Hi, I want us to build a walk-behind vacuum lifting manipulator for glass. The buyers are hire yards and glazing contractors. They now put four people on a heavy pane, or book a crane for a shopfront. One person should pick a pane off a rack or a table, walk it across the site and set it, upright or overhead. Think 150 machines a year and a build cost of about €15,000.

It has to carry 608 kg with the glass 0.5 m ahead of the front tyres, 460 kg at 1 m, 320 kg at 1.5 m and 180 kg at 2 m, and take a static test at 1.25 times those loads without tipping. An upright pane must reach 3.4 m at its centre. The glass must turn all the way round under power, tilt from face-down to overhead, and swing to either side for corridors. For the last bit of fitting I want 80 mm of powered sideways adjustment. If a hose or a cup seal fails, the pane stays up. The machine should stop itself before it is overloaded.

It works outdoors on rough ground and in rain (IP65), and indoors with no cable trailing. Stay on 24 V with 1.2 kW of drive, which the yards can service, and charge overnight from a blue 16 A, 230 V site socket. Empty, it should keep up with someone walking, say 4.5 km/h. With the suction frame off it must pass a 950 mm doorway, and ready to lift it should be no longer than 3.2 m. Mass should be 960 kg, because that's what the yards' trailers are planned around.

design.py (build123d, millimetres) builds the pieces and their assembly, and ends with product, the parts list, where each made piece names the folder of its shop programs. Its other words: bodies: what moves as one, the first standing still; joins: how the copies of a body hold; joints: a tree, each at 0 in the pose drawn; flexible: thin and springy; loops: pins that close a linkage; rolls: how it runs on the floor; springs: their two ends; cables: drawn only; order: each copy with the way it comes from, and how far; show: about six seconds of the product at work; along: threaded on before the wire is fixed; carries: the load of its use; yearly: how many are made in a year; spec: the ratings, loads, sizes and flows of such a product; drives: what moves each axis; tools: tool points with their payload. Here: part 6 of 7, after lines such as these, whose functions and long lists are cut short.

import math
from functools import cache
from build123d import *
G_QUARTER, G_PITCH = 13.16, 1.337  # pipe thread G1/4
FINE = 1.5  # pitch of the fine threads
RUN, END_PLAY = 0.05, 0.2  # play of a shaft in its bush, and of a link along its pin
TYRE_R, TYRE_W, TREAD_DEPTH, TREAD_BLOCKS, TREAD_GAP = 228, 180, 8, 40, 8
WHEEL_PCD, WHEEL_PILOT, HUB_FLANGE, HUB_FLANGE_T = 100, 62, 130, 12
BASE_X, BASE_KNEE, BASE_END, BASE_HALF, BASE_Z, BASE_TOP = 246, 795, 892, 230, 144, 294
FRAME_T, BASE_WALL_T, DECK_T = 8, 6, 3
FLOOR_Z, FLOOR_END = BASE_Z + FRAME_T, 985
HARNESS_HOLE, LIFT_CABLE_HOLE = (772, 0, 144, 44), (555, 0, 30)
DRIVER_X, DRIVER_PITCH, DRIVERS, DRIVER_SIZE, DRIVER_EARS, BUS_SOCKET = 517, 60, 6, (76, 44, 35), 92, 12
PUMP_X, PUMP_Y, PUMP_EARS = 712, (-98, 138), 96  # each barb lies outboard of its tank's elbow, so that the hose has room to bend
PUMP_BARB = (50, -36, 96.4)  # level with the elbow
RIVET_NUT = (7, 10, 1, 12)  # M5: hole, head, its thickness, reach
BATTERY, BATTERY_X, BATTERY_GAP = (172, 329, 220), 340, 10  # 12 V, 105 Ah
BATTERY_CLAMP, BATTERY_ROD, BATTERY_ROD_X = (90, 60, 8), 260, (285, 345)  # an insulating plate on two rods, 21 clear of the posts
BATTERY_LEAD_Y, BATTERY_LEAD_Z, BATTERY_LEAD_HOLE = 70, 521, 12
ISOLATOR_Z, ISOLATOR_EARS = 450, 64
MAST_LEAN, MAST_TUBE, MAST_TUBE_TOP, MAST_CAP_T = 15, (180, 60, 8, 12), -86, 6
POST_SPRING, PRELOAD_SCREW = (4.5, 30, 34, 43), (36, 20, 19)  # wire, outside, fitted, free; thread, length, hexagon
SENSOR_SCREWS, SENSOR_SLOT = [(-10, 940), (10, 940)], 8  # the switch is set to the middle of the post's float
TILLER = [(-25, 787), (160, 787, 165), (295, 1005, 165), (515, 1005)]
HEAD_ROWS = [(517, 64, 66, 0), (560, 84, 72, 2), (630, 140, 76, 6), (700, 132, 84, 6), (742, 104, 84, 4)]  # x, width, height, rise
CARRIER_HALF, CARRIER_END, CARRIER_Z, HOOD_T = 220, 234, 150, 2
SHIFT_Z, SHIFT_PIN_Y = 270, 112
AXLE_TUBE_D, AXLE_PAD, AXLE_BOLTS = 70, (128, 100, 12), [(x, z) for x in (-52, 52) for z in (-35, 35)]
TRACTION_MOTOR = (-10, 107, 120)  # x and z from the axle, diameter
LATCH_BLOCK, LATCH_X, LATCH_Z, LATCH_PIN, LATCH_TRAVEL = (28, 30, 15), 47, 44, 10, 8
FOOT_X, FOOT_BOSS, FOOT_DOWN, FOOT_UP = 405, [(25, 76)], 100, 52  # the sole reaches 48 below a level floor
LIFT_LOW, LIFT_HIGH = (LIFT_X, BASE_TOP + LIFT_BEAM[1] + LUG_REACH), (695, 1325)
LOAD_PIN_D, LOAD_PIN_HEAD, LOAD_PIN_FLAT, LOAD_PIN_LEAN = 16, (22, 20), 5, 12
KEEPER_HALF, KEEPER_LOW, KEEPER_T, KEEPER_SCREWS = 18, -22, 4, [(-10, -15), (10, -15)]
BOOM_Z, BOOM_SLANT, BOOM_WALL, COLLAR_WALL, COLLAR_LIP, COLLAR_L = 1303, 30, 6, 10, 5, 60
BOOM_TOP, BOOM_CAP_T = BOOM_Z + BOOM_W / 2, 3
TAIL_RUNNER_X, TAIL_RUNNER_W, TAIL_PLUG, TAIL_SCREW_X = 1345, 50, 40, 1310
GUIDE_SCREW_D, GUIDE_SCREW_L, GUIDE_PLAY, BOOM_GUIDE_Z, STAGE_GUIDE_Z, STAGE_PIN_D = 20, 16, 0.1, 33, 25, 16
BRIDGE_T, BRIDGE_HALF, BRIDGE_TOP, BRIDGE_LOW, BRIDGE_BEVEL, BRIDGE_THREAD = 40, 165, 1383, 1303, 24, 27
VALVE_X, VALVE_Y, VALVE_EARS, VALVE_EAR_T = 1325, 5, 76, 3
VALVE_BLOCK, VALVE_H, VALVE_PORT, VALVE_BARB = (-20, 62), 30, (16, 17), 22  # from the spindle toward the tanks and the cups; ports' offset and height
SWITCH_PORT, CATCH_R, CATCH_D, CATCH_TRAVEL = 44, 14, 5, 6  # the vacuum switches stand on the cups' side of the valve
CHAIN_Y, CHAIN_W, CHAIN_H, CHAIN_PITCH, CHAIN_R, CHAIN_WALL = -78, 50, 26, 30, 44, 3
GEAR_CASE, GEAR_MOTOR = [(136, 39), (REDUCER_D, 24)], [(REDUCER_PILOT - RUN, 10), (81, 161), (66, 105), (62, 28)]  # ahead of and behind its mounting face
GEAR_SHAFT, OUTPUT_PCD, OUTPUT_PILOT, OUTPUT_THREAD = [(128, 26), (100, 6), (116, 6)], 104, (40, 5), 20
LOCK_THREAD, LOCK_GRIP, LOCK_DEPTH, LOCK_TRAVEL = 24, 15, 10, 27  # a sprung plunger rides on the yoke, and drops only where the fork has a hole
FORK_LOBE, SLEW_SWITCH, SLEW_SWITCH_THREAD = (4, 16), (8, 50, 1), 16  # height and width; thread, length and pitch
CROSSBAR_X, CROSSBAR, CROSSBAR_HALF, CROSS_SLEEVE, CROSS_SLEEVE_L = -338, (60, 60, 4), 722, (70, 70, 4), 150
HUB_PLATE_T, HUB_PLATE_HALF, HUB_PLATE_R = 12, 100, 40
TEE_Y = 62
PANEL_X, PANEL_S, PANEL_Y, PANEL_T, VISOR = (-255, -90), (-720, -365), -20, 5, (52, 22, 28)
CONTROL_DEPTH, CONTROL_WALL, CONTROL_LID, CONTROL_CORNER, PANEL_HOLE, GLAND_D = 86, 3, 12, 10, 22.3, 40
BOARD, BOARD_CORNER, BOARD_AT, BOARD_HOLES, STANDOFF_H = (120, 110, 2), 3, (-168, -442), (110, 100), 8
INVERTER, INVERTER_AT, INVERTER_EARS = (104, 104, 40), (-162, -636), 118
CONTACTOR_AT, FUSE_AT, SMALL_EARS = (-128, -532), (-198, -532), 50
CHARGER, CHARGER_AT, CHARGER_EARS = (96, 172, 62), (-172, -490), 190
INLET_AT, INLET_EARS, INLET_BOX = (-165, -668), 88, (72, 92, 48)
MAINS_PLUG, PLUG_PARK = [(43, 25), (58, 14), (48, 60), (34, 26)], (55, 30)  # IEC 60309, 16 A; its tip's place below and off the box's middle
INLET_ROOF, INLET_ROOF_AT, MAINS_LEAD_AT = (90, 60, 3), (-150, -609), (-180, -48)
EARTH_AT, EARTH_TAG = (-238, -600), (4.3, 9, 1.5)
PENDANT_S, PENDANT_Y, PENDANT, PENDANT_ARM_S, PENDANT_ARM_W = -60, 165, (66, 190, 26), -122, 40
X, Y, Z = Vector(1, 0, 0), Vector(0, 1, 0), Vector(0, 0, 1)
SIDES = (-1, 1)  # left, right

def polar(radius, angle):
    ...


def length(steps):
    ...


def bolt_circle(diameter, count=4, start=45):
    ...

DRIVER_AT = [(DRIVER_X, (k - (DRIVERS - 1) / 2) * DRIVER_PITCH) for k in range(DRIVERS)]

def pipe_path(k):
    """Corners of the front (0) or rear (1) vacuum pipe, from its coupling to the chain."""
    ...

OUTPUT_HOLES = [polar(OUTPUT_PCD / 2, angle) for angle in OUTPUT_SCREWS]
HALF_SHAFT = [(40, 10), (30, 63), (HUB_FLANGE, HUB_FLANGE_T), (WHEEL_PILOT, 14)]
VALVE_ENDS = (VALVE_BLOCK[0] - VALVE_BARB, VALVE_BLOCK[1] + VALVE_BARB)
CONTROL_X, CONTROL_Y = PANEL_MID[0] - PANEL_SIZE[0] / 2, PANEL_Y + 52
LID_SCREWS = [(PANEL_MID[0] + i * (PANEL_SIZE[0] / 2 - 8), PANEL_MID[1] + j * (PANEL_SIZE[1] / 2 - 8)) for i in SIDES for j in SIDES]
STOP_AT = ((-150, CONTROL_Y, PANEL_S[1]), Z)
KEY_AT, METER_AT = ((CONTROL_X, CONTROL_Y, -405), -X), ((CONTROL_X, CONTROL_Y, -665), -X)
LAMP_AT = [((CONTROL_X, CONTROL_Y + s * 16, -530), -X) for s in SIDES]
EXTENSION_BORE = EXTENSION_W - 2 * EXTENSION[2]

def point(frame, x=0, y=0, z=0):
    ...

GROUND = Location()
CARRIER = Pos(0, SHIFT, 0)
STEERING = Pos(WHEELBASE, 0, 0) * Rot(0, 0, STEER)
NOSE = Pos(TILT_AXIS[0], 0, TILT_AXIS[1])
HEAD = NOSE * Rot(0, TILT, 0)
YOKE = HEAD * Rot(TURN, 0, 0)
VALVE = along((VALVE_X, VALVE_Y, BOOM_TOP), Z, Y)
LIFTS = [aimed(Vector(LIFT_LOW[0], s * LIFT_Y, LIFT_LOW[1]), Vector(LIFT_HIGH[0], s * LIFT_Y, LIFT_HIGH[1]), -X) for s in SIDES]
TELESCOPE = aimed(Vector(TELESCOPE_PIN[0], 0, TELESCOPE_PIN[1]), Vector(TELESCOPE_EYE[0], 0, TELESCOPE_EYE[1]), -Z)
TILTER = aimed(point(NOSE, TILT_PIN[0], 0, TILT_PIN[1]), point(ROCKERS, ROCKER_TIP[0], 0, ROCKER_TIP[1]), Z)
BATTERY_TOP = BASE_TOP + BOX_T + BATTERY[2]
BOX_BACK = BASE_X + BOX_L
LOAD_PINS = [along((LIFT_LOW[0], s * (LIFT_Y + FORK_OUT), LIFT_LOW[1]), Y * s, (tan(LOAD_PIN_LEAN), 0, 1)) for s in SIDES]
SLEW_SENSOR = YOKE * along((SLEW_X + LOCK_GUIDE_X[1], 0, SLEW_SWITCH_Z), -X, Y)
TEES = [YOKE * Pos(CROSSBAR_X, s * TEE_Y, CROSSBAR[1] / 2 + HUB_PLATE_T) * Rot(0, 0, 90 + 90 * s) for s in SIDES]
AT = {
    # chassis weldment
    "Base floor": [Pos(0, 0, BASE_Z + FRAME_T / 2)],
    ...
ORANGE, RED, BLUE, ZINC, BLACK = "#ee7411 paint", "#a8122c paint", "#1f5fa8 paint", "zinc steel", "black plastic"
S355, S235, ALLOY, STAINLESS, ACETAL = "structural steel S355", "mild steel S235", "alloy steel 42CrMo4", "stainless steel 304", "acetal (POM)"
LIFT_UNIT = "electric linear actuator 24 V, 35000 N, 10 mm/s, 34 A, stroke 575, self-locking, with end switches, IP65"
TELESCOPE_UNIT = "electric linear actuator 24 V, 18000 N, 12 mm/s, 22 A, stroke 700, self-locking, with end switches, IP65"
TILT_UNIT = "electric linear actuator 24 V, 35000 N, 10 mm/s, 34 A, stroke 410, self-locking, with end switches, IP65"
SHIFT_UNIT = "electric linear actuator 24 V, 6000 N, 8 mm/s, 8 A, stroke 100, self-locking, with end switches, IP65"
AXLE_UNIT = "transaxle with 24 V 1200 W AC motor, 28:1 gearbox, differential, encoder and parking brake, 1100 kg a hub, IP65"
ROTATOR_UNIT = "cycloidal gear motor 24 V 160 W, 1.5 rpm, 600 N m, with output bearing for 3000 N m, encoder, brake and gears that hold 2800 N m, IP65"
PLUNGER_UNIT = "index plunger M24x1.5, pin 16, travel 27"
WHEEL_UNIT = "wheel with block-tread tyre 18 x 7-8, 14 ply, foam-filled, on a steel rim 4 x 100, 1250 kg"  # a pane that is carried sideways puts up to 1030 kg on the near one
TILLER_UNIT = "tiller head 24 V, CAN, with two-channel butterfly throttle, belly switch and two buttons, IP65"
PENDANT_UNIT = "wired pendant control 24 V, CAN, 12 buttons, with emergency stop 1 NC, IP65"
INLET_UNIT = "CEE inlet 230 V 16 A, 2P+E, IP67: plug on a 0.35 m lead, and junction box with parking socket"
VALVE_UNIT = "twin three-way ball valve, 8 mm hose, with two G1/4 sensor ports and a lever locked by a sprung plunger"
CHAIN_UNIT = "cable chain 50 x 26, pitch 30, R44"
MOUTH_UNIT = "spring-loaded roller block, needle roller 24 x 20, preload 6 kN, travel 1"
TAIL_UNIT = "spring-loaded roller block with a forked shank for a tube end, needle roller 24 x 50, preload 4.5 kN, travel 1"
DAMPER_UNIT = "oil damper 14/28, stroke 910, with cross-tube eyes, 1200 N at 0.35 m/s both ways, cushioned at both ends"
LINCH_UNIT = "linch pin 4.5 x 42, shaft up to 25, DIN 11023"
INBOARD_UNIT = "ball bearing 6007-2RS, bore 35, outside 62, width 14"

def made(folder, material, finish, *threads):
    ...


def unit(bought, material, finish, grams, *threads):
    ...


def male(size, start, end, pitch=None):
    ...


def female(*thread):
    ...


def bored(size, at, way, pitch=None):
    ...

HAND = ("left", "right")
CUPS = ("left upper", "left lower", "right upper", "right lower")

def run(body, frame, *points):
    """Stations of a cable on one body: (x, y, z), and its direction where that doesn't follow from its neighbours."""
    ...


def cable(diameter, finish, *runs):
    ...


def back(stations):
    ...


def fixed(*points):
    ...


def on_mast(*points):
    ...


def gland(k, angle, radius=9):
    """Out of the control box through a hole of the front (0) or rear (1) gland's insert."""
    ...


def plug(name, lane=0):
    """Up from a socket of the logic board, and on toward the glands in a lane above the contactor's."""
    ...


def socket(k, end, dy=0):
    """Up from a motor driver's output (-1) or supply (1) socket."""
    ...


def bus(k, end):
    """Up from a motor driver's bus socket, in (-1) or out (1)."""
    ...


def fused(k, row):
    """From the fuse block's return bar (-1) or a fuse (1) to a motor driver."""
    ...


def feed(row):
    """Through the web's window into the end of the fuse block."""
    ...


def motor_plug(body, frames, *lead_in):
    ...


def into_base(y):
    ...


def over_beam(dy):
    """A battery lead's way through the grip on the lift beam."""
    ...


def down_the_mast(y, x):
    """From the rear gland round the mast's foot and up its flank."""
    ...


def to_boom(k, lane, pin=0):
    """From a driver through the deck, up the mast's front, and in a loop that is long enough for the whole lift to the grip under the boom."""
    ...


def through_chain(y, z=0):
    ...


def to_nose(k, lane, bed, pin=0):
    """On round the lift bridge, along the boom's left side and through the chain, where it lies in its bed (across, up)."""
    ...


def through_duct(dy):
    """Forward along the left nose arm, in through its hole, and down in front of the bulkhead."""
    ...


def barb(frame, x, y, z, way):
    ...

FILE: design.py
def valve_barb(s, end):
    """The release valve's port toward a tank (0) or the cups (1)."""
    return barb(VALVE, s * VALVE_PORT[0], VALVE_ENDS[end], VALVE_PORT[1], Y)


def quarter(end, way, before, radius):
    """The stations of a quarter circle that ends at a point going this way, and began going the other."""
    return [(*(Vector(end) - before * radius * (1 - s) - way * radius * c), before * c + way * s) for c, s in (polar(1, angle) for angle in (0, 45, 90))]


def suction_hose(k):
    """From a pump in a quarter circle of 42 to its tank."""
    start, end, inward = point(AT["Vacuum pump"][k], *PUMP_BARB), point(AT["Tank elbow"][k], 25, 0, 10), -Y * SIDES[k]
    radius = end.X - start.X
    return cable(HOSE, RUBBER, fixed(*quarter(start + (X + inward) * radius, inward, X, radius), (*end, inward)))


def service_loop(s, out=0):
    """Up past the fork and over to a tee; out moves it away from the head's axis."""
    return run("yoke", YOKE, (-160, s * (200 + out), -45), (-200, s * (205 + out), 60), (-240, s * (165 + out), 160 + out), (-268, s * (100 - out / 2), 160 + out))


def into_tee(s):
    return run("yoke", YOKE, *quarter((CROSSBAR_X + 24, s * (TEE_Y + 10), TEE_Z), -X, -Z, HOSE_BEND))


def cup_hose(k, finish, *runs):
    """An upper cup's hose arches over into its elbow, and a lower one's comes down into it."""
    inward = Y * SIDES[k // 2]
    arch = quarter((80, 0, 10), -X, -inward, HOSE_BEND)
    lead_in = [] if k % 2 else [*quarter(arch[0][:3], -inward, X, HOSE_BEND)[:-1], *arch]
    return cable(HOSE, finish, *runs, run(f"{CUPS[k]} cup", AT["Cup elbow"][k], *lead_in, (25, 0, 10, -X)))


HOSE, POWER, CORE, SIGNAL = 12, 9, 7, 4  # outside diameters: vacuum hose, motor cables of 4 and 2.5 mm2, sensor cable
HOSE_BEND = 45
RUBBER, RED_LEAD, BLUE_LEAD = "black rubber", "#b01e32 plastic", "#1c4aa0 plastic"
BOARD_FACE = PANEL_Y + CONTROL_WALL + STANDOFF_H + BOARD[2]
POST_X, POST_TOP = BATTERY_X + 50, BATTERY_TOP + 14 + 4
STUDS_Y = [PANEL_Y + CONTROL_WALL + high + 4 for high in (30, INVERTER[2] + 8, 66)]  # on fuse, inverter and contactor
STUD_S = INVERTER_AT[1] - 30
MINUS = (INVERTER_AT[0] - 36, STUDS_Y[1], STUD_S)
TEE_Z = CROSSBAR[1] / 2 + HUB_PLATE_T + 8

# Supply: two 12 V 105 Ah batteries in series > 150 A terminal fuse > isolator > the feed stud of three fuses, on 16 mm2 leads.
#   All returns meet at the inverter's B- stud; the frame carries no current.
#   125 A > contactor > inverter (70 A, 150 A peak) and fuse block. From the block each of the six H-bridge drivers (35 A, 50 A peak) has its own pair of 6 mm2
#     and its own fuse: lifts and tilt 40 A, telescope 30 A, rotator and side shift 15 A. The controller slows the axes so that together they stay under 120 A.
#   10 A, 2.5 mm2 > logic board, unswitched, so that a stop never vents the cups. Its five fuses lie side by side: 3 A for each pump (2 A), 2 A for key, coil, tiller
#     and pendant, 1 A for vacuum switches and lamps, 1 A for the regulator, whose 5 V, 0.2 A feed controller and CAN bus.
#     Pumps and lamps are on unless the controller holds them off. A 9 V cell on the board feeds lamps and buzzers through the key's second contact: they sound when the 24 V fail.
#   20 A, 2.5 mm2 < charger (24 V 13 A) < 230 V inlet; the inlet's earth has its own screw on the panel.
# Traction motor, brake and encoder: inverter, one hybrid cable. Telescope, tilt, left lift, right lift, rotator (with brake and encoder), side shift:
#   drivers 1 to 6, one cable each with end switch and Hall cores. The CAN bus runs from the board to driver 1, and on from driver to driver.
# Key switch, stop button and the pendant's stop lie in series with the contactor's coil: a stop cuts all drives, and the brakes close.
# Tiller head (throttle, belly switch) and pendant report on the bus; if one falls silent, or the two lifts' Hall counts differ, the drives stop.
# Board inputs: two vacuum switches and the overload switch, all closed while all is well. Load pins: lift drivers. Outputs: pumps, coil, two lamps, meter.
#   A slope sensor for both directions is soldered to the board; its limits are not set yet.
# Slew switch: 24 V from the rotator's driver, and back to its enable input. Unless the yoke stands straight, or if the lead breaks, that driver gives neither motor nor brake
#   any current, whatever the controller asks. Slewed, the machine only creeps, and shifts only toward the middle.
# Travel: 1.4 m/s only with the yoke straight, the telescope in, the boom under 15 degrees and under 10 kN m at the load pins; otherwise 0.2 m/s, with ramps of 0.3 m/s2.
#   A stop from 0.2 m/s lifts the masses 2 mm at most, of the 4.5 that tipping takes at the chart's worst point. An open overload switch bars travel and every outward move.
CABLES = [
    # batteries
    cable(8, RUBBER, fixed((POST_X, -44, POST_TOP), (POST_X, 44, POST_TOP))),
    cable(8, RED_LEAD, fixed((POST_X, -284, POST_TOP + 2, Y), (POST_X + 12, -130, POST_TOP - 5), (BOX_BACK - 4, -BATTERY_LEAD_Y, BATTERY_LEAD_Z, X), (BOX_BACK + 34, -74, 490), (BOX_BACK + 10, -23, ISOLATOR_Z, Y))),
    cable(8, RED_LEAD, fixed((BOX_BACK + 10, 23, ISOLATOR_Z, Y), (BOX_BACK + 45, 52, 420), *over_beam(-6)), back(gland(0, 130)),
          on_mast((-212, 44, -620), (FUSE_AT[0] - 12, STUDS_Y[0], FUSE_AT[1] - 8, Z))),
    cable(8, RUBBER, fixed((POST_X, 294, POST_TOP), (POST_X + 12, 130, POST_TOP - 5), (BOX_BACK - 4, BATTERY_LEAD_Y, BATTERY_LEAD_Z, X), (BOX_BACK + 50, 66, 450), *over_beam(6)),
          back(gland(0, 0)), on_mast(MINUS)),
    # control box
    cable(8, RED_LEAD, on_mast((FUSE_AT[0] + 12, STUDS_Y[0], FUSE_AT[1] + 8, -Z), (-184, 26, -565), (-164, 42, -590), (-143, 52, -565), (CONTACTOR_AT[0] - 13, STUDS_Y[2], CONTACTOR_AT[1], Z))),
    cable(8, RED_LEAD, on_mast((CONTACTOR_AT[0] + 13, STUDS_Y[2], CONTACTOR_AT[1], -Z), (INVERTER_AT[0] + 36, STUDS_Y[1], STUD_S, -Z))),
    cable(5, RUBBER, plug("supply"), on_mast((-210, 22, -500), (FUSE_AT[0], STUDS_Y[0], FUSE_AT[1] + 10, -Z))),
    cable(5, RUBBER, plug("supply"), on_mast((-216, 34, -520), (-212, 42, -620), MINUS)),
    cable(SIGNAL, RUBBER, plug("coil"), on_mast((-112, 22, -478), (CONTACTOR_AT[0] + 12, 28, CONTACTOR_AT[1] + 19, -Z))),
    cable(SIGNAL, RUBBER, plug("inverter"), on_mast((-108, 40, -470), (-102, 48, -540), (-118, STUDS_Y[1] - 10, -600))),
    cable(SIGNAL, RUBBER, plug("stop"), on_mast((-134, 16, -404), (-110, 28, -430, -Z), (-130, CONTROL_Y, -450, -X), (STOP_AT[0][0], CONTROL_Y, -430, Z), (STOP_AT[0][0], CONTROL_Y, PANEL_S[1] - 44, Z))),
    cable(SIGNAL, RUBBER, plug("key"), on_mast((-220, 16, -426), (-198, 26, -448, X), (-177, 30, -426, Z), (-198, CONTROL_Y, KEY_AT[0][2], -X), (CONTROL_X + 40, CONTROL_Y, KEY_AT[0][2], -X))),
    *[cable(SIGNAL, RUBBER, plug(f"{hand} lamp"), on_mast((-205, at[1] + 8, -495), (CONTROL_X + 28, *at[1:], -X))) for hand, (at, _) in zip(HAND, LAMP_AT)],
    cable(SIGNAL, RUBBER, plug("meter"), on_mast((-222, 56, -480), (-226, 62, -560), (-208, 34, -640), (CONTROL_X + 28, CONTROL_Y, METER_AT[0][2], -X))),
    # charger
    cable(8, RUBBER, run("chassis", AT["Mains plug"][0], (0, 0, length(MAINS_PLUG), Z)), run("chassis", AT["Mains inlet"][0], (-40, -214, 40), (-84, -170, 50), (-84, -70, 46), (-INLET_BOX[0] / 2, -24, 34, X))),
    cable(8, RUBBER, on_mast((*MAINS_LEAD_AT, INLET_AT[1] + INLET_BOX[1] / 2), (*MAINS_LEAD_AT, CHARGER_AT[1] - CHARGER[1] / 2))),
    cable(5, RUBBER, on_mast((-208, -50, CHARGER_AT[1] - CHARGER[1] / 2, -Z), (-228, -45, -650), (-228, -25, -770), (-220, 8, -800)), back(gland(0, 250)), on_mast((-204, 30, -620), (FUSE_AT[0], STUDS_Y[0], FUSE_AT[1] - 12, Z))),
    cable(5, RUBBER, back(gland(0, 250))[1:], on_mast(MINUS)),
    cable(3, "#9ab52a plastic", on_mast((INLET_AT[0] - INLET_BOX[0] / 2, -36, -636, -X), (-216, -32, -614), (EARTH_AT[0] + 5, PANEL_Y - PANEL_T - 2, EARTH_AT[1], -X))),
    # base
    cable(11, "orange plastic", on_mast((INVERTER_AT[0] + 18, STUDS_Y[1] + 2, STUD_S)), gland(1, 270), into_base(20), fixed((735, 18, 232), (600, 6, 226), (BASE_X + 20, 6, 226, -X), (BASE_X - 12, 6, 226, -X)),
          run("carrier", CARRIER, (150, 5, 216), (85, -65, 214), (52, -100, 255), (TRACTION_MOTOR[0] + 42, -100, TYRE_R + TRACTION_MOTOR[1] - 42))),
    cable(8, RED_LEAD, on_mast((CONTACTOR_AT[0] + 13, STUDS_Y[2], CONTACTOR_AT[1] - 4, -Z), (-160, 58, -620)), gland(0, 60), into_base(34), fixed((735, 20, 250)), feed(1)),
    cable(8, RUBBER, on_mast(MINUS), gland(0, 0, 0), into_base(46), fixed((770, 33, 236), (740, 19, 216), (680, 21, 220)), feed(-1)),
    *[cable(6, finish, fused(k, row)) for k in range(DRIVERS) for finish, row in ((RED_LEAD, 1), (RUBBER, -1))],
    cable(5, RUBBER, plug("drivers", -200), gland(0, 180), into_base(4), fixed((735, 4, 246), (640, -30, 240), (590, -45, 240), (535, -130, 236)), back(bus(0, -1))),
    *[cable(SIGNAL, RUBBER, bus(k, 1), fixed((DRIVER_X, DRIVER_AT[k][1] + DRIVER_PITCH / 2, 216, Y)), back(bus(k + 1, -1))) for k in range(DRIVERS - 1)],
    *[cable(SIGNAL, RUBBER, socket(k + 2, -1, s * 12), fixed((525, s * 22, 245), (LIFT_CABLE_HOLE[0] + 8, s * 4, BASE_TOP - 5, Z), (LIFT_CABLE_HOLE[0] + 8, s * 30, 325), (565, s * 150, 335), (590, s * 205, 375),
                                                             barb(LOAD_PINS[k], 0, 0, KEEPER_T + END_PLAY + LOAD_PIN_HEAD[1], -Z))) for k, s in enumerate(SIDES)],
    *[cable(SIGNAL, RUBBER, plug(f"{hand} pump", lane), gland(0, angle), into_base(y), fixed((PUMP_X + 36, (y + at + 40) / 2, 266), (PUMP_X, at + 40, FLOOR_Z + 81, -Z)))
      for hand, at, lane, angle, y in zip(HAND, PUMP_Y, (-216, -208), (215, 295), (-44, 62))],
    *[cable(POWER, RUBBER, socket(k + 2, -1), fixed((520, s * 14, 245), (LIFT_CABLE_HOLE[0], s * 6, BASE_TOP - 5, Z), (LIFT_CABLE_HOLE[0] - 4, s * 8, 340, Z)),
            motor_plug(f"{hand} lift case", LIFTS[k], (-65, -s * 72, 120), (-55, -s * 66, 290), (-50, -s * 34, 330))) for k, (hand, s) in enumerate(zip(HAND, SIDES))],
    cable(CORE, RUBBER, socket(5, -1), fixed((440, 110, 240), (300, -8, 226), (BASE_X - 12, -8, 226, -X), (190, -50, 224), (146, -126, 218), (135, -151, 240, Z), (135, -151, SHIFT_Z, Z))),
    # boom
    cable(CORE, RUBBER, to_boom(0, 0), run("boom", GROUND, (790, -30, 1233)), motor_plug("boom", TELESCOPE, (10, -42, 285), (-30, -40, 320), (-47, -14, 320))),
    cable(POWER, RUBBER, to_nose(1, 1, (-14, -4)), run("nose", GROUND, (540, -88, 1520)), motor_plug("tilt case", TILTER, (-40, 70, 290), (-47, 36, 335))),
    cable(CORE, RUBBER, to_nose(4, 2, (-14, 4)), through_duct(2), run("nose", NOSE, (225, -10, -165), (130, -20, -205, -X), (36, -12, -150)), run("head", HEAD, (62, 0, -66), (128, 0, -GEAR_MOTOR[2][0] / 2 - 3, X))),
    # the slew switch's cable is tied along the blue hose
    cable(SIGNAL, RUBBER, to_nose(4, 2.7, (-8, 8), 12), through_duct(-4), run("nose", NOSE, (205, -50, -150), (20, -82, -215, -X)), run("yoke", YOKE, (-70, -20, -190), (-125, 125, -140)), service_loop(1, 9),
          run("yoke", YOKE, (-325, 40, 110), (-366, 6, 72, -Z)), run("yoke", SLEW_SENSOR, (0, 0, SLEW_SWITCH[1], -Z))),
    # controls and sensors
    cable(6, RUBBER, plug("tiller", -168), gland(1, 175), down_the_mast(-66, -72)[:-1], on_mast((-60, -66, -480), (40, -68, -415)), fixed((1230, -120, 735)),
          run("steering", STEERING, (40, -85, 728), (95, -8, 752), (170, 0, 815), (228, 0, 900), (300, 0, 985), (400, 0, 1005), (HEAD_ROWS[0][0] - 55, 0, TILLER[-1][1], X))),
    cable(5, RUBBER, plug("pendant", -154), gland(1, 125), down_the_mast(65, -74), on_mast((-20, 80, -350), (70, 140, -330), (MAST_TUBE[1] + 19, PENDANT_Y, PENDANT_S - PENDANT[1] / 2, Z))),

    *[cable(SIGNAL, RUBBER, plug(f"{hand} vacuum", lane), gland(1, angle), down_the_mast(s * 64, -64), on_mast((60, s * 64, -290), (112, s * 66, -190)), fixed((1330, s * 54, 1085), (1480, s * 52, 1190)),
            run("boom", GROUND, (1465, s * 62, 1315), (1350, s * 66, 1348), (1295, s * 64, 1380)), run("boom", VALVE, (s * 50, SWITCH_PORT, 56), (s * (VALVE_PORT[0] + 12), SWITCH_PORT, 60, -X * s)))
      for hand, s, lane, angle in zip(HAND, SIDES, (-146, -140), (85, 50))],
    cable(SIGNAL, RUBBER, plug("overload", -134), gland(1, 15), down_the_mast(64, -56), on_mast((80, 68, -325)), fixed((1255, 50, 930), (1290, 20, 1000), (1308, 0, SENSOR_SCREWS[0][1] + 21, -Z))),
    # vacuum: pump > tank > release valve > chain > pipe > tee > two diagonally opposite cups, twice
    *[suction_hose(k) for k in range(2)],
    *[cable(HOSE, RUBBER, fixed(barb(AT["Tank elbow"][k + 2], 25, 0, 10, X), (1330, s * 36, 1090), (1480 + 14 * s, s * 30, 1200)), run("boom", GROUND, (1470 + 10 * s, VALVE_Y + s * 22, 1335), valve_barb(s, 0)))
      for k, s in enumerate(SIDES)],
    *[cable(HOSE, RUBBER, run("boom", GROUND, valve_barb(s, 1), (1050, y, BOOM_TOP + 7, -X), (830, y, BOOM_TOP + 7, -X), (LIFT_HIGH[0], y, BRIDGE_TOP + 7, -X), (320, y - 20, 1385, -X),
                              (262 - 13 * k, -24, 1398, -Y)), through_chain(CHAIN_Y + 11 - 13 * k), run("nose", NOSE, (*pipe_path(k)[-1], -X))) for k, (s, y) in enumerate(zip(SIDES, (40, 53)))],
    # at the ends of rotation and tilt the red hose needs 620 of its 840, and the blue one 750 of its 1070
    cable(HOSE, RED_LEAD, run("nose", AT["Hose coupling"][0], (0, 0, -68, -Z)), run("nose", NOSE, (40, -112, -170), (-10, -130, -186, -X)), run("yoke", YOKE, (-80, -165, -130)), service_loop(-1), into_tee(-1)),
    cable(HOSE, BLUE_LEAD, run("nose", AT["Hose coupling"][1], (0, 0, -68, -Z)), run("nose", NOSE, (20, -90, -208, -X)), run("yoke", YOKE, (-70, -20, -181), (-125, 119, -133)), service_loop(1), into_tee(1)),
    *[cup_hose(2 * k, finish, run("yoke", TEES[k], (0, -31, 8, -Y)), run("yoke", YOKE, (-322, s * 330, 56, Y * s), (-316, s * 460, 90))) for k, (s, finish) in enumerate(zip(SIDES, (RED_LEAD, BLUE_LEAD)))],
    *[cup_hose(3 - 2 * k, finish, run("yoke", YOKE, (CROSSBAR_X - 24, s * (TEE_Y + 10), TEE_Z, -X), (-423 - 14 * k, s * 5, TEE_Z - 20, -Y * s - Z * 0.4), (-385, -s * 110, -58), (-320, -s * 290, -110), (-316, -s * 530, -200)))
      for k, (s, finish) in enumerate(zip(SIDES, (RED_LEAD, BLUE_LEAD)))],
]

product = {
    "name": "Glazing robot 600 kg, long reach, powered rotation",
    "yearly": 150,
    "pieces": {
        "Base floor": made("base_floor", S355, ORANGE),
        "Base wall": made("base_wall", S235, ORANGE),
        "Base top": made("base_top", S355, ORANGE, *[bored(8, (x, 0, FRAME_T / 2), -Z * FRAME_T) for x in BATTERY_ROD_X]),
        "Base web": made("base_web", S355, ORANGE),
        "Front plate": made("front_plate", S355, ORANGE),
        "Shift bracket": made("shift_bracket", S355, ORANGE),
        "Shift lug": made("shift_lug", S355, ORANGE),
        "Lift beam": made("lift_beam", S355, ORANGE),
        "Lift lug": made("lift_lug", S355, ORANGE),
        "Battery box": made("battery_box", S235, ORANGE),
        "Box back": made("box_back", S235, ORANGE),
        "Box end": made("box_end", S235, ORANGE),
        "Mast tube": made("mast_tube", S355, ORANGE),
        "Tank head": made("tank_head", S355, ORANGE),
        "Tank foot": made("tank_foot", S355, ORANGE),
        "Mast cap": made("mast_cap", S355, ORANGE),
        "Mast head": made("mast_head", S355, ORANGE),
        "Mast hood": made("mast_hood", S235, ORANGE),
        "Pivot sleeve": made("pivot_sleeve", S355, ORANGE),
        "Rear beam": made("rear_beam", S355, ORANGE),
        "Eye plate": made("eye_plate", S355, ORANGE),
        "Tail weight": made("tail_weight", S235, ORANGE),
        "Steering tube": made("steering_tube", S355, ORANGE),
        "Steering stop": made("steering_stop", S355, ORANGE),
        "Weight stud": made("weight_stud", S355, ORANGE),
        "Sensor shelf": made("sensor_shelf", S235, ORANGE),
        "Sensor post": made("sensor_post", S235, ORANGE),
        "Sensor rib": made("sensor_rib", S235, ORANGE),
        "Charger panel": made("charger_panel", S235, ORANGE),
        "Inlet roof": made("inlet_roof", S235, ORANGE),
        "Pendant arm": made("pendant_arm", S235, ORANGE),
        "Pendant holder": made("pendant_holder", S235, ORANGE),
        "Pendant ledge": made("pendant_ledge", S235, ORANGE),
        "Upper leg lug": made("upper_leg_lug", S355, ORANGE),
        "Lower leg lug": made("lower_leg_lug", S355, ORANGE),
        "Bar bush": unit("flanged dry bearing bush 40 x 44 x 26, steel-backed PTFE", "mild steel strip with sintered bronze and PTFE lining", "tin-plated steel", 58),
        "Pivot bush": unit("dry bearing bush 35 x 39 x 30, steel-backed PTFE", "mild steel strip with sintered bronze and PTFE lining", "tin-plated steel", 52),
        "Steering bush": unit("dry bearing bush 40 x 44 x 40, steel-backed PTFE", "mild steel strip with sintered bronze and PTFE lining", "tin-plated steel", 79),
        "Tiller bush": unit("flanged dry bearing bush 40 x 44 x 40, steel-backed PTFE", "mild steel strip with sintered bronze and PTFE lining", "tin-plated steel", 90),
        "Thrust washer": unit("axial ball bearing 51108, bore 40, outside 60, height 13", "bearing steel 100Cr6", "ground steel", 44),
        "Post seal": unit("rotary shaft seal 60 x 70 x 7, type A, nbr", "rubber NBR", "black rubber", 14),
        "Grease nipple": unit("grease nipple M6, DIN 71412 A, straight", "steel", ZINC, 3.1, male(6, 0, -5.5)),
        "Deck": made("deck", S235, ORANGE),
        "Deck screw": {"bought": "ISO7380 M6x10"},
        "Motor driver": unit("H-bridge motor driver 24 V, 35 A, 50 A peak, CAN in and out, with current limit, enable input, brake output, Hall and 4-20 mA inputs, potted IP67", "aluminium", BLACK, 150),
        "Driver screw": {"bought": "ISO7380 M4x10"},
        "Fuse block": unit("fuse block 24 V 150 A, six ways (3 x 40 A, 30 A, 2 x 15 A), with return bar and sealed cover, IP66", "PBT-GF30 V0", BLACK, 260),
        "Fuse block screw": {"bought": "ISO7380 M4x10"},
        "Vacuum pump": unit("diaphragm vacuum pump 24 V 48 W, 32 l/min, with filter, check valve and its own vacuum switch, IP65", "aluminium", "aluminium", 1900),
        "Pump screw": {"bought": "ISO7380 M6x12"},
        "Tank elbow": unit("elbow hose barb fitting G1/4 with ferrule, hose 8 mm, nickel-plated brass", "brass", "nickel", 35, male(G_QUARTER, 2, -9, G_PITCH)),
        "Vacuum gauge": unit("back-entry vacuum gauge 50, -1 to 0 bar, G1/4", "brass", "white paint", 95, male(G_QUARTER, 0, -11, G_PITCH)),
        "Drain plug": unit("hexagon screw plug G1/4 with sealing ring, DIN 910", "brass", "nickel", 20, male(G_QUARTER, 0, -8, G_PITCH)),
        "Battery": unit("sealed lead-acid battery 12 V 105 Ah", "ABS", "dark grey plastic", 30000, *[bored(8, (50, s * 125, BATTERY[2] + 14), -Z * 14) for s in SIDES]),
        "Battery fuse": unit("battery terminal fuse 150 A, 58 V, M8", "PBT-GF30 V0", "red plastic", 25, male(8, 0, -12)),
        "Battery clamp": made("battery_clamp", "PP", BLACK),
        "Battery rod": {"bought": "ROD M8x260"},
        "Battery washer": unit("large washer 8.4 x 24 x 2", "steel", ZINC, 6),
        "Battery nut": {"bought": "ISO7040 M8"},
        "Box nut": unit("blind rivet nut M5, flat head, sheet 0.5-3, steel", "steel", ZINC, 2, female(5, -6.5, -RIVET_NUT[3])),
        "Box lid": made("box_lid", S235, ORANGE),
        "Lid knob": unit("star knob 25, M5x16 stud, DIN 6336", "PA6-GF30", BLACK, 10, male(5, 0, -16)),
        "Battery grommet": unit("rubber grommet for hole 12, sheet 3", "rubber EPDM", "black rubber", 1),
        "Deck grommet": unit("rubber grommet for hole 30, sheet 3", "rubber EPDM", "black rubber", 2),
        "Harness grommet": unit("oval rubber grommet for slot 144 x 44, sheet 3", "rubber EPDM", "black rubber", 7),
        "Roof grommet": unit("rubber grommet for hole 12, sheet 3", "rubber EPDM", "black rubber", 1),
        "Cord grip": unit("self-adhesive cord grip, releasable cable clamp 28 x 10", "PA6", BLACK, 4),
        "Isolator": unit("battery isolator switch 24 V 250 A with key, IP65", "PA6-GF30", BLACK, 180),
        "Isolator screw": {"bought": "ISO7380 M5x20"},
        "Counterweight": made("counterweight", S235, RED),
        "Weight washer": unit("large washer 10.5 x 40 x 3", "steel", ZINC, 28),
        "Weight screw": {"bought": "ISO7380 M10x20"},
        "Post spring": made("post_spring", STAINLESS, "stainless steel"),
        "Preload screw": unit("hollow lock screw M36 x 1.5 x 20, hexagon 19 through, with locking patch", "steel", ZINC, 105, male(PRELOAD_SCREW[0], 0, PRELOAD_SCREW[1], FINE)),
        "Overload switch": unit("plunger limit switch 24 V, 2 NO, IP67", "zinc", "dark grey paint", 210),
        "Switch screw": {"bought": "ISO4762 M4x30"},
        "Switch nut": {"bought": "ISO10511 M4"},
        "Pendant": unit(PENDANT_UNIT, "ABS", "light grey plastic", 320),
        "Pendant stop": unit(PENDANT_UNIT, "PA6", "red plastic", 15),
        "Pendant magnet": {"bought": "MAGNET 30x5"},
        "Leg pin": made("leg_pin", ALLOY, ZINC),
        "Leg circlip": unit("shaft circlip DIN 471 25 x 1.2, groove 23.9 x 1.3", "spring steel", "blackened spring steel", 1.8),
        "Lift foot bolt": unit("load-measuring pin 16 x 53 with keeper slot, 40 kN, 24 V, 4-20 mA, IP67", "stainless steel", "stainless steel", 130),
        "Load pin keeper": made("load_pin_keeper", S355, ZINC),
        "Keeper screw": {"bought": "ISO7380 M6x12"},
        "Shift motor": unit(SHIFT_UNIT, "aluminium", "#17181b paint", 3400),
        "Shift tube": unit(SHIFT_UNIT, "aluminium", "aluminium", 550),
        "Shift case bolt": {"bought": "ISO4017 M16x70"},
        "Shift case nut": {"bought": "ISO7040 M16"},
        "Control box": unit("enclosure 355 x 160 x 98, IP66, base", "PC V0", "light grey plastic", 900, *[bored(4, (x, PANEL_Y + CONTROL_DEPTH, s), -Y * 12) for x, s in LID_SCREWS]),
        "Control lid": unit("enclosure 355 x 160 x 98, IP66, lid with gasket", "PC V0", "light grey plastic", 350),
        "Control lid screw": {"bought": "ISO7380 M4x20"},
        "Standoff": unit("hexagon standoff M3 x 8, male and female", "brass", "nickel", 2, male(3, 0, -7), female(3, STANDOFF_H, STANDOFF_H - 6)),
        "Logic board": made("logic_board", "FR4", "green"),
        "Board screw": {"bought": "ISO7380 M3x6"},
        "Inverter": unit("AC traction inverter 24 V, 70 A, 150 A peak, with brake output", "aluminium", BLACK, 700),
        "Contactor": unit("main contactor 24 V coil, 150 A", "PBT-GF30 V0", BLACK, 380),
        "Main fuse": unit("three-way fuse holder on one feed stud, with 125 A, 20 A and 10 A fuses", "PBT-GF30 V0", BLACK, 90),
        "Inside screw": {"bought": "ISO7380 M4x10"},
        "Stop button": unit("emergency stop button 22 mm, 40 mm head, twist release, 2 NC, IP65", "PA6", "red plastic", 60, male(22, 0, -13, FINE)),
        "Key switch": unit("panel key switch 22 mm, 2 positions, 2 NO, IP65", "zinc", "chrome", 58, male(22, 0, -13, FINE)),
        "Battery meter": unit("battery meter 24 V, 54 mm face, 22 mm mount, IP65", "PC", BLACK, 45, male(22, 0, -13, FINE)),
        "Warning lamp": unit("LED signal lamp with buzzer 24 V, works from 6 V, 22 mm, IP65", "PC", "yellow plastic", 25, male(22, 0, -13, FINE)),
        "Panel nut": unit("fixing ring M22 x 1.5", "PA6", "grey plastic", 3, female(22, 0, 6, FINE)),
        "Cable gland": unit("cable gland M40 x 1.5 with multi-hole insert, nylon, IP68", "PA6", BLACK, 55, male(GLAND_D, 0, -11, FINE)),
        "Gland nut": unit("gland lock nut M40 x 1.5", "PA6", BLACK, 8, female(GLAND_D, 0, 7, FINE)),
        "Charger": unit("battery charger 230 V to 24 V 13 A, IP65", "aluminium", BLUE, 1900),
        "Mains inlet": unit(INLET_UNIT, "PA6", "#1f5fa8 plastic", 260),
        "Mains plug": unit(INLET_UNIT, "PA6", "#1f5fa8 plastic", 150),
        "Earth tag": unit("ring terminal M4, 1.5 mm2, on a toothed washer", "copper", "tin-plated steel", 0.7),
        "Earth screw": {"bought": "ISO7380 M4x6"},
        "Outside screw": {"bought": "ISO7380 M4x10"},
        "Carrier side": made("carrier_side", S355, ORANGE),
        "Hood": made("hood", S235, ORANGE),
        "Mudguard": made("mudguard", S235, ORANGE),
        "Carrier lug": made("short_lug", S355, ORANGE),
        "Shift rod": unit(SHIFT_UNIT, "stainless steel", "stainless steel", 700),
        "Shift rod bolt": {"bought": "ISO4017 M16x70"},
        "Shift rod nut": {"bought": "ISO7040 M16"},
        "Guide bar": made("guide_bar", "hardened shaft steel", "chrome"),
        "Bar washer": unit("large washer 13 x 50 x 3", "steel", ZINC, 43),
        "Bar bolt": {"bought": "ISO4017 M12x25"},
        "Transaxle": unit(AXLE_UNIT, "aluminium", "dark grey paint", 31000, *[bored(10, (u, v, s * (CARRIER_HALF - FRAME_T)), -Z * s * AXLE_PAD[2]) for s in SIDES for u, v in AXLE_BOLTS]),
        "Axle bolt": {"bought": "ISO4017 M10x20"},
        "Half shaft": unit(AXLE_UNIT, "steel", ZINC, 2400, *[bored(12, (x, y, length(HALF_SHAFT[:3])), -Z * HUB_FLANGE_T) for x, y in bolt_circle(WHEEL_PCD)]),
        "Rim": unit(WHEEL_UNIT, "steel", "#9aa0a6 paint", 3650),
        "Tyre": unit(WHEEL_UNIT, "rubber", "black rubber", 9500),
        "Wheel bolt": {"bought": "ISO4017 M12x20"},
        "Steering post": made("steering_post", S355, ZINC),
        "Post collar": made("post_collar", S355, ZINC),
        "Rear axle": made("rear_axle", S355, ZINC),
        "Thrust seat": made("thrust_seat", STAINLESS, "stainless steel"),
        "Thrust race": unit("axial ball bearing 51108, bore 40, outside 60, height 13", "bearing steel 100Cr6", "ground steel", 76),
        "Rear hub": made("rear_hub", "steel C45", ZINC),
        "Inboard bearing inner": unit(INBOARD_UNIT, "bearing steel 100Cr6", "ground steel", 55),
        "Inboard bearing outer": unit(INBOARD_UNIT, "bearing steel 100Cr6", "ground steel", 100),
        "Bearing inner": {"bought": "BEARING 6205"},
        "Bearing outer": {"bought": "BEARING 6205"},
        "Axle washer": {"bought": "ISO7089 M20"},
        "Axle nut": {"bought": "ISO7040 M20"},
        "Tiller hub": made("tiller_hub", S355, ORANGE),
        "Tiller side": made("tiller_side", S355, ORANGE),
        "Tiller top": made("tiller_top", S235, ORANGE),
        "Tiller bolt": {"bought": "ISO4017 M12x80"},
        "Tiller nut": {"bought": "ISO7040 M12"},
        "Tiller head": unit(TILLER_UNIT, "PA6-GF30", "#3b4048 plastic", 1500),
        "Throttle": unit(TILLER_UNIT, "PA6", "#f07818 plastic", 40),
        "Belly button": unit(TILLER_UNIT, "PA6", "#c0203a plastic", 90),
        "Side button": unit(TILLER_UNIT, "PA6", "#f07818 plastic", 8),
        "Leg tube": made("leg_tube", S355, ORANGE),
        "Leg sleeve": made("leg_sleeve", S355, ORANGE),
        "Leg end": made("leg_end", S355, ORANGE),
        "Roller axle": made("roller_axle", S355, ORANGE),
        "Foot boss": made("foot_boss", S355, ORANGE, female(16, length(FOOT_BOSS) / 2, length(FOOT_BOSS))),
        "Latch block": made("latch_block", S355, ORANGE),
        "Latch body": unit("index plunger M16x1.5, pin 10, travel 8", "steel", ZINC, 30, male(16, 0, -LATCH_BLOCK[2], FINE)),
        "Latch pin": unit("index plunger M16x1.5, pin 10, travel 8", "steel", ZINC, 45),
        "Roller": made("roller", "PA6", "#eeeade plastic"),
        "Roller washer": unit("large washer 10.5 x 40 x 3", "steel", ZINC, 28),
        "Roller screw": {"bought": "ISO7380 M10x20"},
        "Levelling foot": unit("levelling foot 80, M16 x 250", "steel", "blackened steel", 640, male(16, -FOOT_UP - length(FOOT_BOSS) / 2, length(FOOT_BOSS) / 2 + FOOT_DOWN + 22)),
        "Foot knob": unit("star knob 63, M16 threaded bush, DIN 6336", "PA6-GF30", BLACK, 95, female(16, 0, 22)),
        "Lift motor": unit(LIFT_UNIT, "aluminium", "#17181b paint", 4600),
        "Lift tube": unit(LIFT_UNIT, "aluminium", "aluminium", 2300),
        "Lift rod": unit(LIFT_UNIT, "stainless steel", "stainless steel", 2600),
        "Boom tube": made("boom_tube", S355, ORANGE),
        "Boom collar": made("boom_collar", S355, ORANGE),
        "Boom cap": made("boom_cap", S235, ORANGE),
        "Cheek packer": made("cheek_packer", S355, ORANGE),
        "Cheek": made("cheek", S355, ORANGE),
        "Cheek boss": made("cheek_boss", S355, ORANGE),
        "Lift bridge": made("lift_bridge", S355, ORANGE),
        "Boom eye": made("boom_eye", S355, ORANGE),
        "Tray post": made("tray_post", S235, ORANGE),
        "Chain tray": made("chain_tray", S235, ORANGE),
        "Hanger block": made("hanger_block", S235, ORANGE),
        "Hanger strap": made("hanger_strap", S235, ZINC),
        "Hanger screw": {"bought": "ISO7380 M6x12"},
        "Boom pad": made("wide_pad", ACETAL, "white plastic"),
        "Boom shim": made("wide_shim", STAINLESS, "stainless steel"),
        "Boom guide screw": unit("set screw M20 x 1.5 x 16, high-tensile brass, flat point, with locking patch", "brass", "nickel", 37, male(GUIDE_SCREW_D, 0, GUIDE_SCREW_L, FINE)),
        "Boom pin": made("boom_pin", S355, ZINC),
        "Pin flag": made("pin_flag", S355, ZINC),
        "Flag screw": {"bought": "ISO7380 M8x16"},
        "Lift head bolt": unit("hexagon bolt with plain shank EN 14399-4 M16x80, 10.9", "steel", ZINC, 176, male(16, -52, -80)),
        "Telescope motor": unit(TELESCOPE_UNIT, "aluminium", "#17181b paint", 4200),
        "Telescope tube": unit(TELESCOPE_UNIT, "aluminium", "aluminium", 2900),
        "Telescope case bolt": {"bought": "ISO4017 M16x170"},
        "Telescope case nut": {"bought": "ISO7040 M16"},
        "Release valve": unit(VALVE_UNIT, "brass", "nickel", 950, *[bored(G_QUARTER, (s * VALVE_PORT[0], SWITCH_PORT, VALVE_H), -Z * 11, G_PITCH) for s in SIDES]),
        "Valve lever": unit(VALVE_UNIT, "steel", "black paint", 70),
        "Valve catch": unit(VALVE_UNIT, "steel", "red paint", 15),
        "Vacuum switch": unit("vacuum switch 24 V, closed below -0.6 bar, G1/4, IP67", "PBT-GF30", BLACK, 45, male(G_QUARTER, 0, -9, G_PITCH)),
        "Valve screw": {"bought": "ISO7380 M5x8"},
        "Chain lower run": unit(CHAIN_UNIT, "PA6-GF30", BLACK, 450),
        "Lower chain screw": {"bought": "ISO7380 M5x8"},
        "Stage tube": made("stage_tube", S355, ORANGE),
        "Stage collar": made("stage_collar", S355, ORANGE),
        "Stage lug": made("stage_lug", S355, ORANGE),
        "Stage pad": made("wide_pad", ACETAL, "white plastic"),
        "Stage shim": made("wide_shim", STAINLESS, "stainless steel"),
        "Mouth pad": made("narrow_pad", ACETAL, "white plastic"),
        "Mouth shim": made("narrow_shim", STAINLESS, "stainless steel"),
        "Mouth block": unit(MOUTH_UNIT, "steel", ZINC, 330),
        "Mouth roller": unit(MOUTH_UNIT, "bearing steel 100Cr6", "ground steel", 70),
        "Mouth block bolt": {"bought": "ISO4017 M10x65"},
        "Mouth block nut": {"bought": "ISO7040 M10"},
        "Stage guide screw": unit("set screw M20 x 1.5 x 16, high-tensile brass, flat point, with locking patch", "brass", "nickel", 37, male(GUIDE_SCREW_D, 0, GUIDE_SCREW_L, FINE)),
        "Telescope rod": unit(TELESCOPE_UNIT, "stainless steel", "stainless steel", 3200),
        "Telescope rod bolt": {"bought": "ISO4017 M16x70"},
        "Telescope rod nut": {"bought": "ISO7040 M16"},
        "Damper tube": unit(DAMPER_UNIT, "steel", "black paint", 1650),
        "Damper tube pin": unit("slotted spring pin ISO 8752 10 x 100, heavy duty, 70.16 kN", "spring steel", "oiled spring steel", 37),
        "Stage pin": made("stage_pin", ALLOY, ZINC),
        "Linch pin": unit(LINCH_UNIT, "mild steel", ZINC, 8.2),
        "Linch ring": {**unit(LINCH_UNIT, "spring steel", ZINC, 3.3), "flexible": True},
        "Extension tube": made("extension_tube", S355, ORANGE),
        "Extension pad": made("narrow_pad", ACETAL, "white plastic"),
        "Extension shim": made("narrow_shim", STAINLESS, "stainless steel"),
        "Extension stop": made("extension_stop", S355, ORANGE),
        "Tail block": unit(TAIL_UNIT, "aluminium", "aluminium", 500, *[bored(6, (TAIL_SCREW_X, BOOM_Z, s * EXTENSION_BORE / 2), -Z * s * 12) for s in SIDES]),
        "Tail roller": unit(TAIL_UNIT, "bearing steel 100Cr6", "ground steel", 170),
        "Tail block screw": {"bought": "ISO7380 M6x16"},
        "Damper rod": unit(DAMPER_UNIT, "steel", "chrome", 1380),
        "Damper rod pin": unit("slotted spring pin ISO 8752 10 x 80, heavy duty, 70.16 kN", "spring steel", "oiled spring steel", 30),
        "Bulkhead": made("bulkhead", S355, ORANGE),
        "Nose plate": made("nose_plate", S355, ORANGE),
        "Nose arm": made("nose_arm", S355, ORANGE),
        "Arm spacer": made("arm_spacer", S235, ZINC),
        "Arm sleeve": made("arm_sleeve", ALLOY, ZINC),
        "Rocker stub": made("rocker_stub", S355, ORANGE),
        "Chain shelf": made("chain_shelf", S235, ORANGE),
        "Stub circlip": unit("shaft circlip DIN 471 20 x 1.2, groove 19 x 1.3", "spring steel", "blackened spring steel", 1.3),
        "Trunnion cap": made("trunnion_cap", S355, ORANGE),
        "Cap bush": unit("dry bearing bush 35 x 39 x 20, steel-backed PTFE", "mild steel strip with sintered bronze and PTFE lining", "tin-plated steel", 35),
        "Cap screw": {"bought": "ISO7380 M6x20"},
        "Tilt case bolt": {"bought": "ISO4017 M16x130"},
        "Tilt case nut": {"bought": "ISO7040 M16"},
        "Front pipe": made("front_pipe", STAINLESS, "stainless steel"),
        "Rear pipe": made("rear_pipe", STAINLESS, "stainless steel"),
        "Clamp base": unit("twin pipe clamp half for 10 mm, DIN 3015", "aluminium", "aluminium", 18),
        "Clamp cap": unit("twin pipe clamp half for 10 mm, DIN 3015", "aluminium", "aluminium", 18),
        "Clamp screw": {"bought": "ISO7380 M6x25"},
        "Hose coupling": unit("quick coupling with compression end 10 mm, hose barb 8 mm and ferrule", "brass", "brass", 85),
        "Cable duct": unit("self-adhesive flexible cable duct 16 x 16", "TPE", BLACK, 60),
        "Chain upper run": unit(CHAIN_UNIT, "PA6-GF30", BLACK, 380),
        "Upper chain screw": {"bought": "ISO7380 M5x8"},
        "Tilt motor": unit(TILT_UNIT, "aluminium", "#17181b paint", 4800),
        "Tilt tube": unit(TILT_UNIT, "aluminium", "aluminium", 1600),
        "Tilt rod": unit(TILT_UNIT, "stainless steel", "stainless steel", 1900),
        "Rocker": made("rocker", S355, ZINC),
        "Rocker boss": made("rocker_boss", S355, ZINC),
        "Rocker spacer": made("rocker_spacer", S235, ZINC),
        "Rocker bush": unit("dry bearing bush 20 x 23 x 12, steel-backed PTFE", "mild steel strip with sintered bronze and PTFE lining", "tin-plated steel", 9),
        "Eye sleeve": made("eye_sleeve", ALLOY, ZINC),
        "Rocker bolt": {"bought": "ISO4017 M16x170"},
        "Rocker nut": {"bought": "ISO7040 M16"},
        "Link pin": made("link_pin", ALLOY, ZINC),
        "Link circlip": unit("shaft circlip DIN 471 20 x 1.2, groove 19 x 1.3", "spring steel", "blackened spring steel", 1.3),
        "Tilt link": made("tilt_link", ALLOY, ZINC),
        "Link bush": unit("flanged dry bearing bush 20 x 23 x 11.5, steel-backed PTFE", "mild steel strip with sintered bronze and PTFE lining", "tin-plated steel", 12),
        "Crank pin": made("crank_pin", ALLOY, ZINC),
        "Crank washer": unit("large washer 8.4 x 24 x 2", "steel", ZINC, 6),
        "Crank screw": {"bought": "ISO7380 M8x16"},
        "Rotator housing": made("rotator_housing", S355, ZINC),
        "Reducer flange": made("reducer_flange", S355, ZINC),
        "Trunnion": made("trunnion", S355, ZINC),
        "Crank lug": made("crank_lug", S355, ZINC),
        "Crank bush": unit("flanged dry bearing bush 20 x 23 x 11.5, steel-backed PTFE", "mild steel strip with sintered bronze and PTFE lining", "tin-plated steel", 12),
        "Trunnion washer": unit("large washer 8.4 x 54 x 3", "steel", ZINC, 53),
        "Trunnion screw": {"bought": "ISO7380 M8x16"},
        "Gear motor": unit(ROTATOR_UNIT, "steel", "#17181b paint", 11500),
        "Gear motor screw": {"bought": "ISO4762 M8x35"},
        "Gear shaft": unit(ROTATOR_UNIT, "steel", "ground steel", 3000, *[bored(12, (x, y, 0), Z * OUTPUT_THREAD) for x, y in OUTPUT_HOLES]),
        "Spindle": made("spindle", S355, ZINC),
        "Spindle screw": {"bought": "ISO4762 M12x25"},
        "Slew fork": made("slew_fork", S355, ZINC),
        "Slew pin": made("slew_pin", ALLOY, ZINC),
        "Slew washer": unit("large washer 10.5 x 40 x 3", "steel", ZINC, 28),
        "Slew screw": {"bought": "ISO7380 M10x20"},
        "Crossbar": made("crossbar", S355, ZINC),
        "Hub plate": made("hub_plate", S355, ZINC),
        "Lock guide": made("lock_guide", S355, ZINC),
        "Slew lock body": unit(PLUNGER_UNIT, "steel", ZINC, 90, male(LOCK_THREAD, 0, -LOCK_GRIP, FINE)),
        "Slew lock pin": unit(PLUNGER_UNIT, "steel", ZINC, 140),
        "Slew switch": unit("inductive proximity switch M8 x 1 x 50, flush, range 3 mm, 24 V, PNP, 1 NO, IP67", "stainless steel", "stainless steel", 14, male(SLEW_SWITCH[0], 0, *SLEW_SWITCH[1:])),
        "Slew switch nut": {"bought": "ISO4035 M8x1"},
        "Slew tube": made("slew_tube", S355, ZINC),
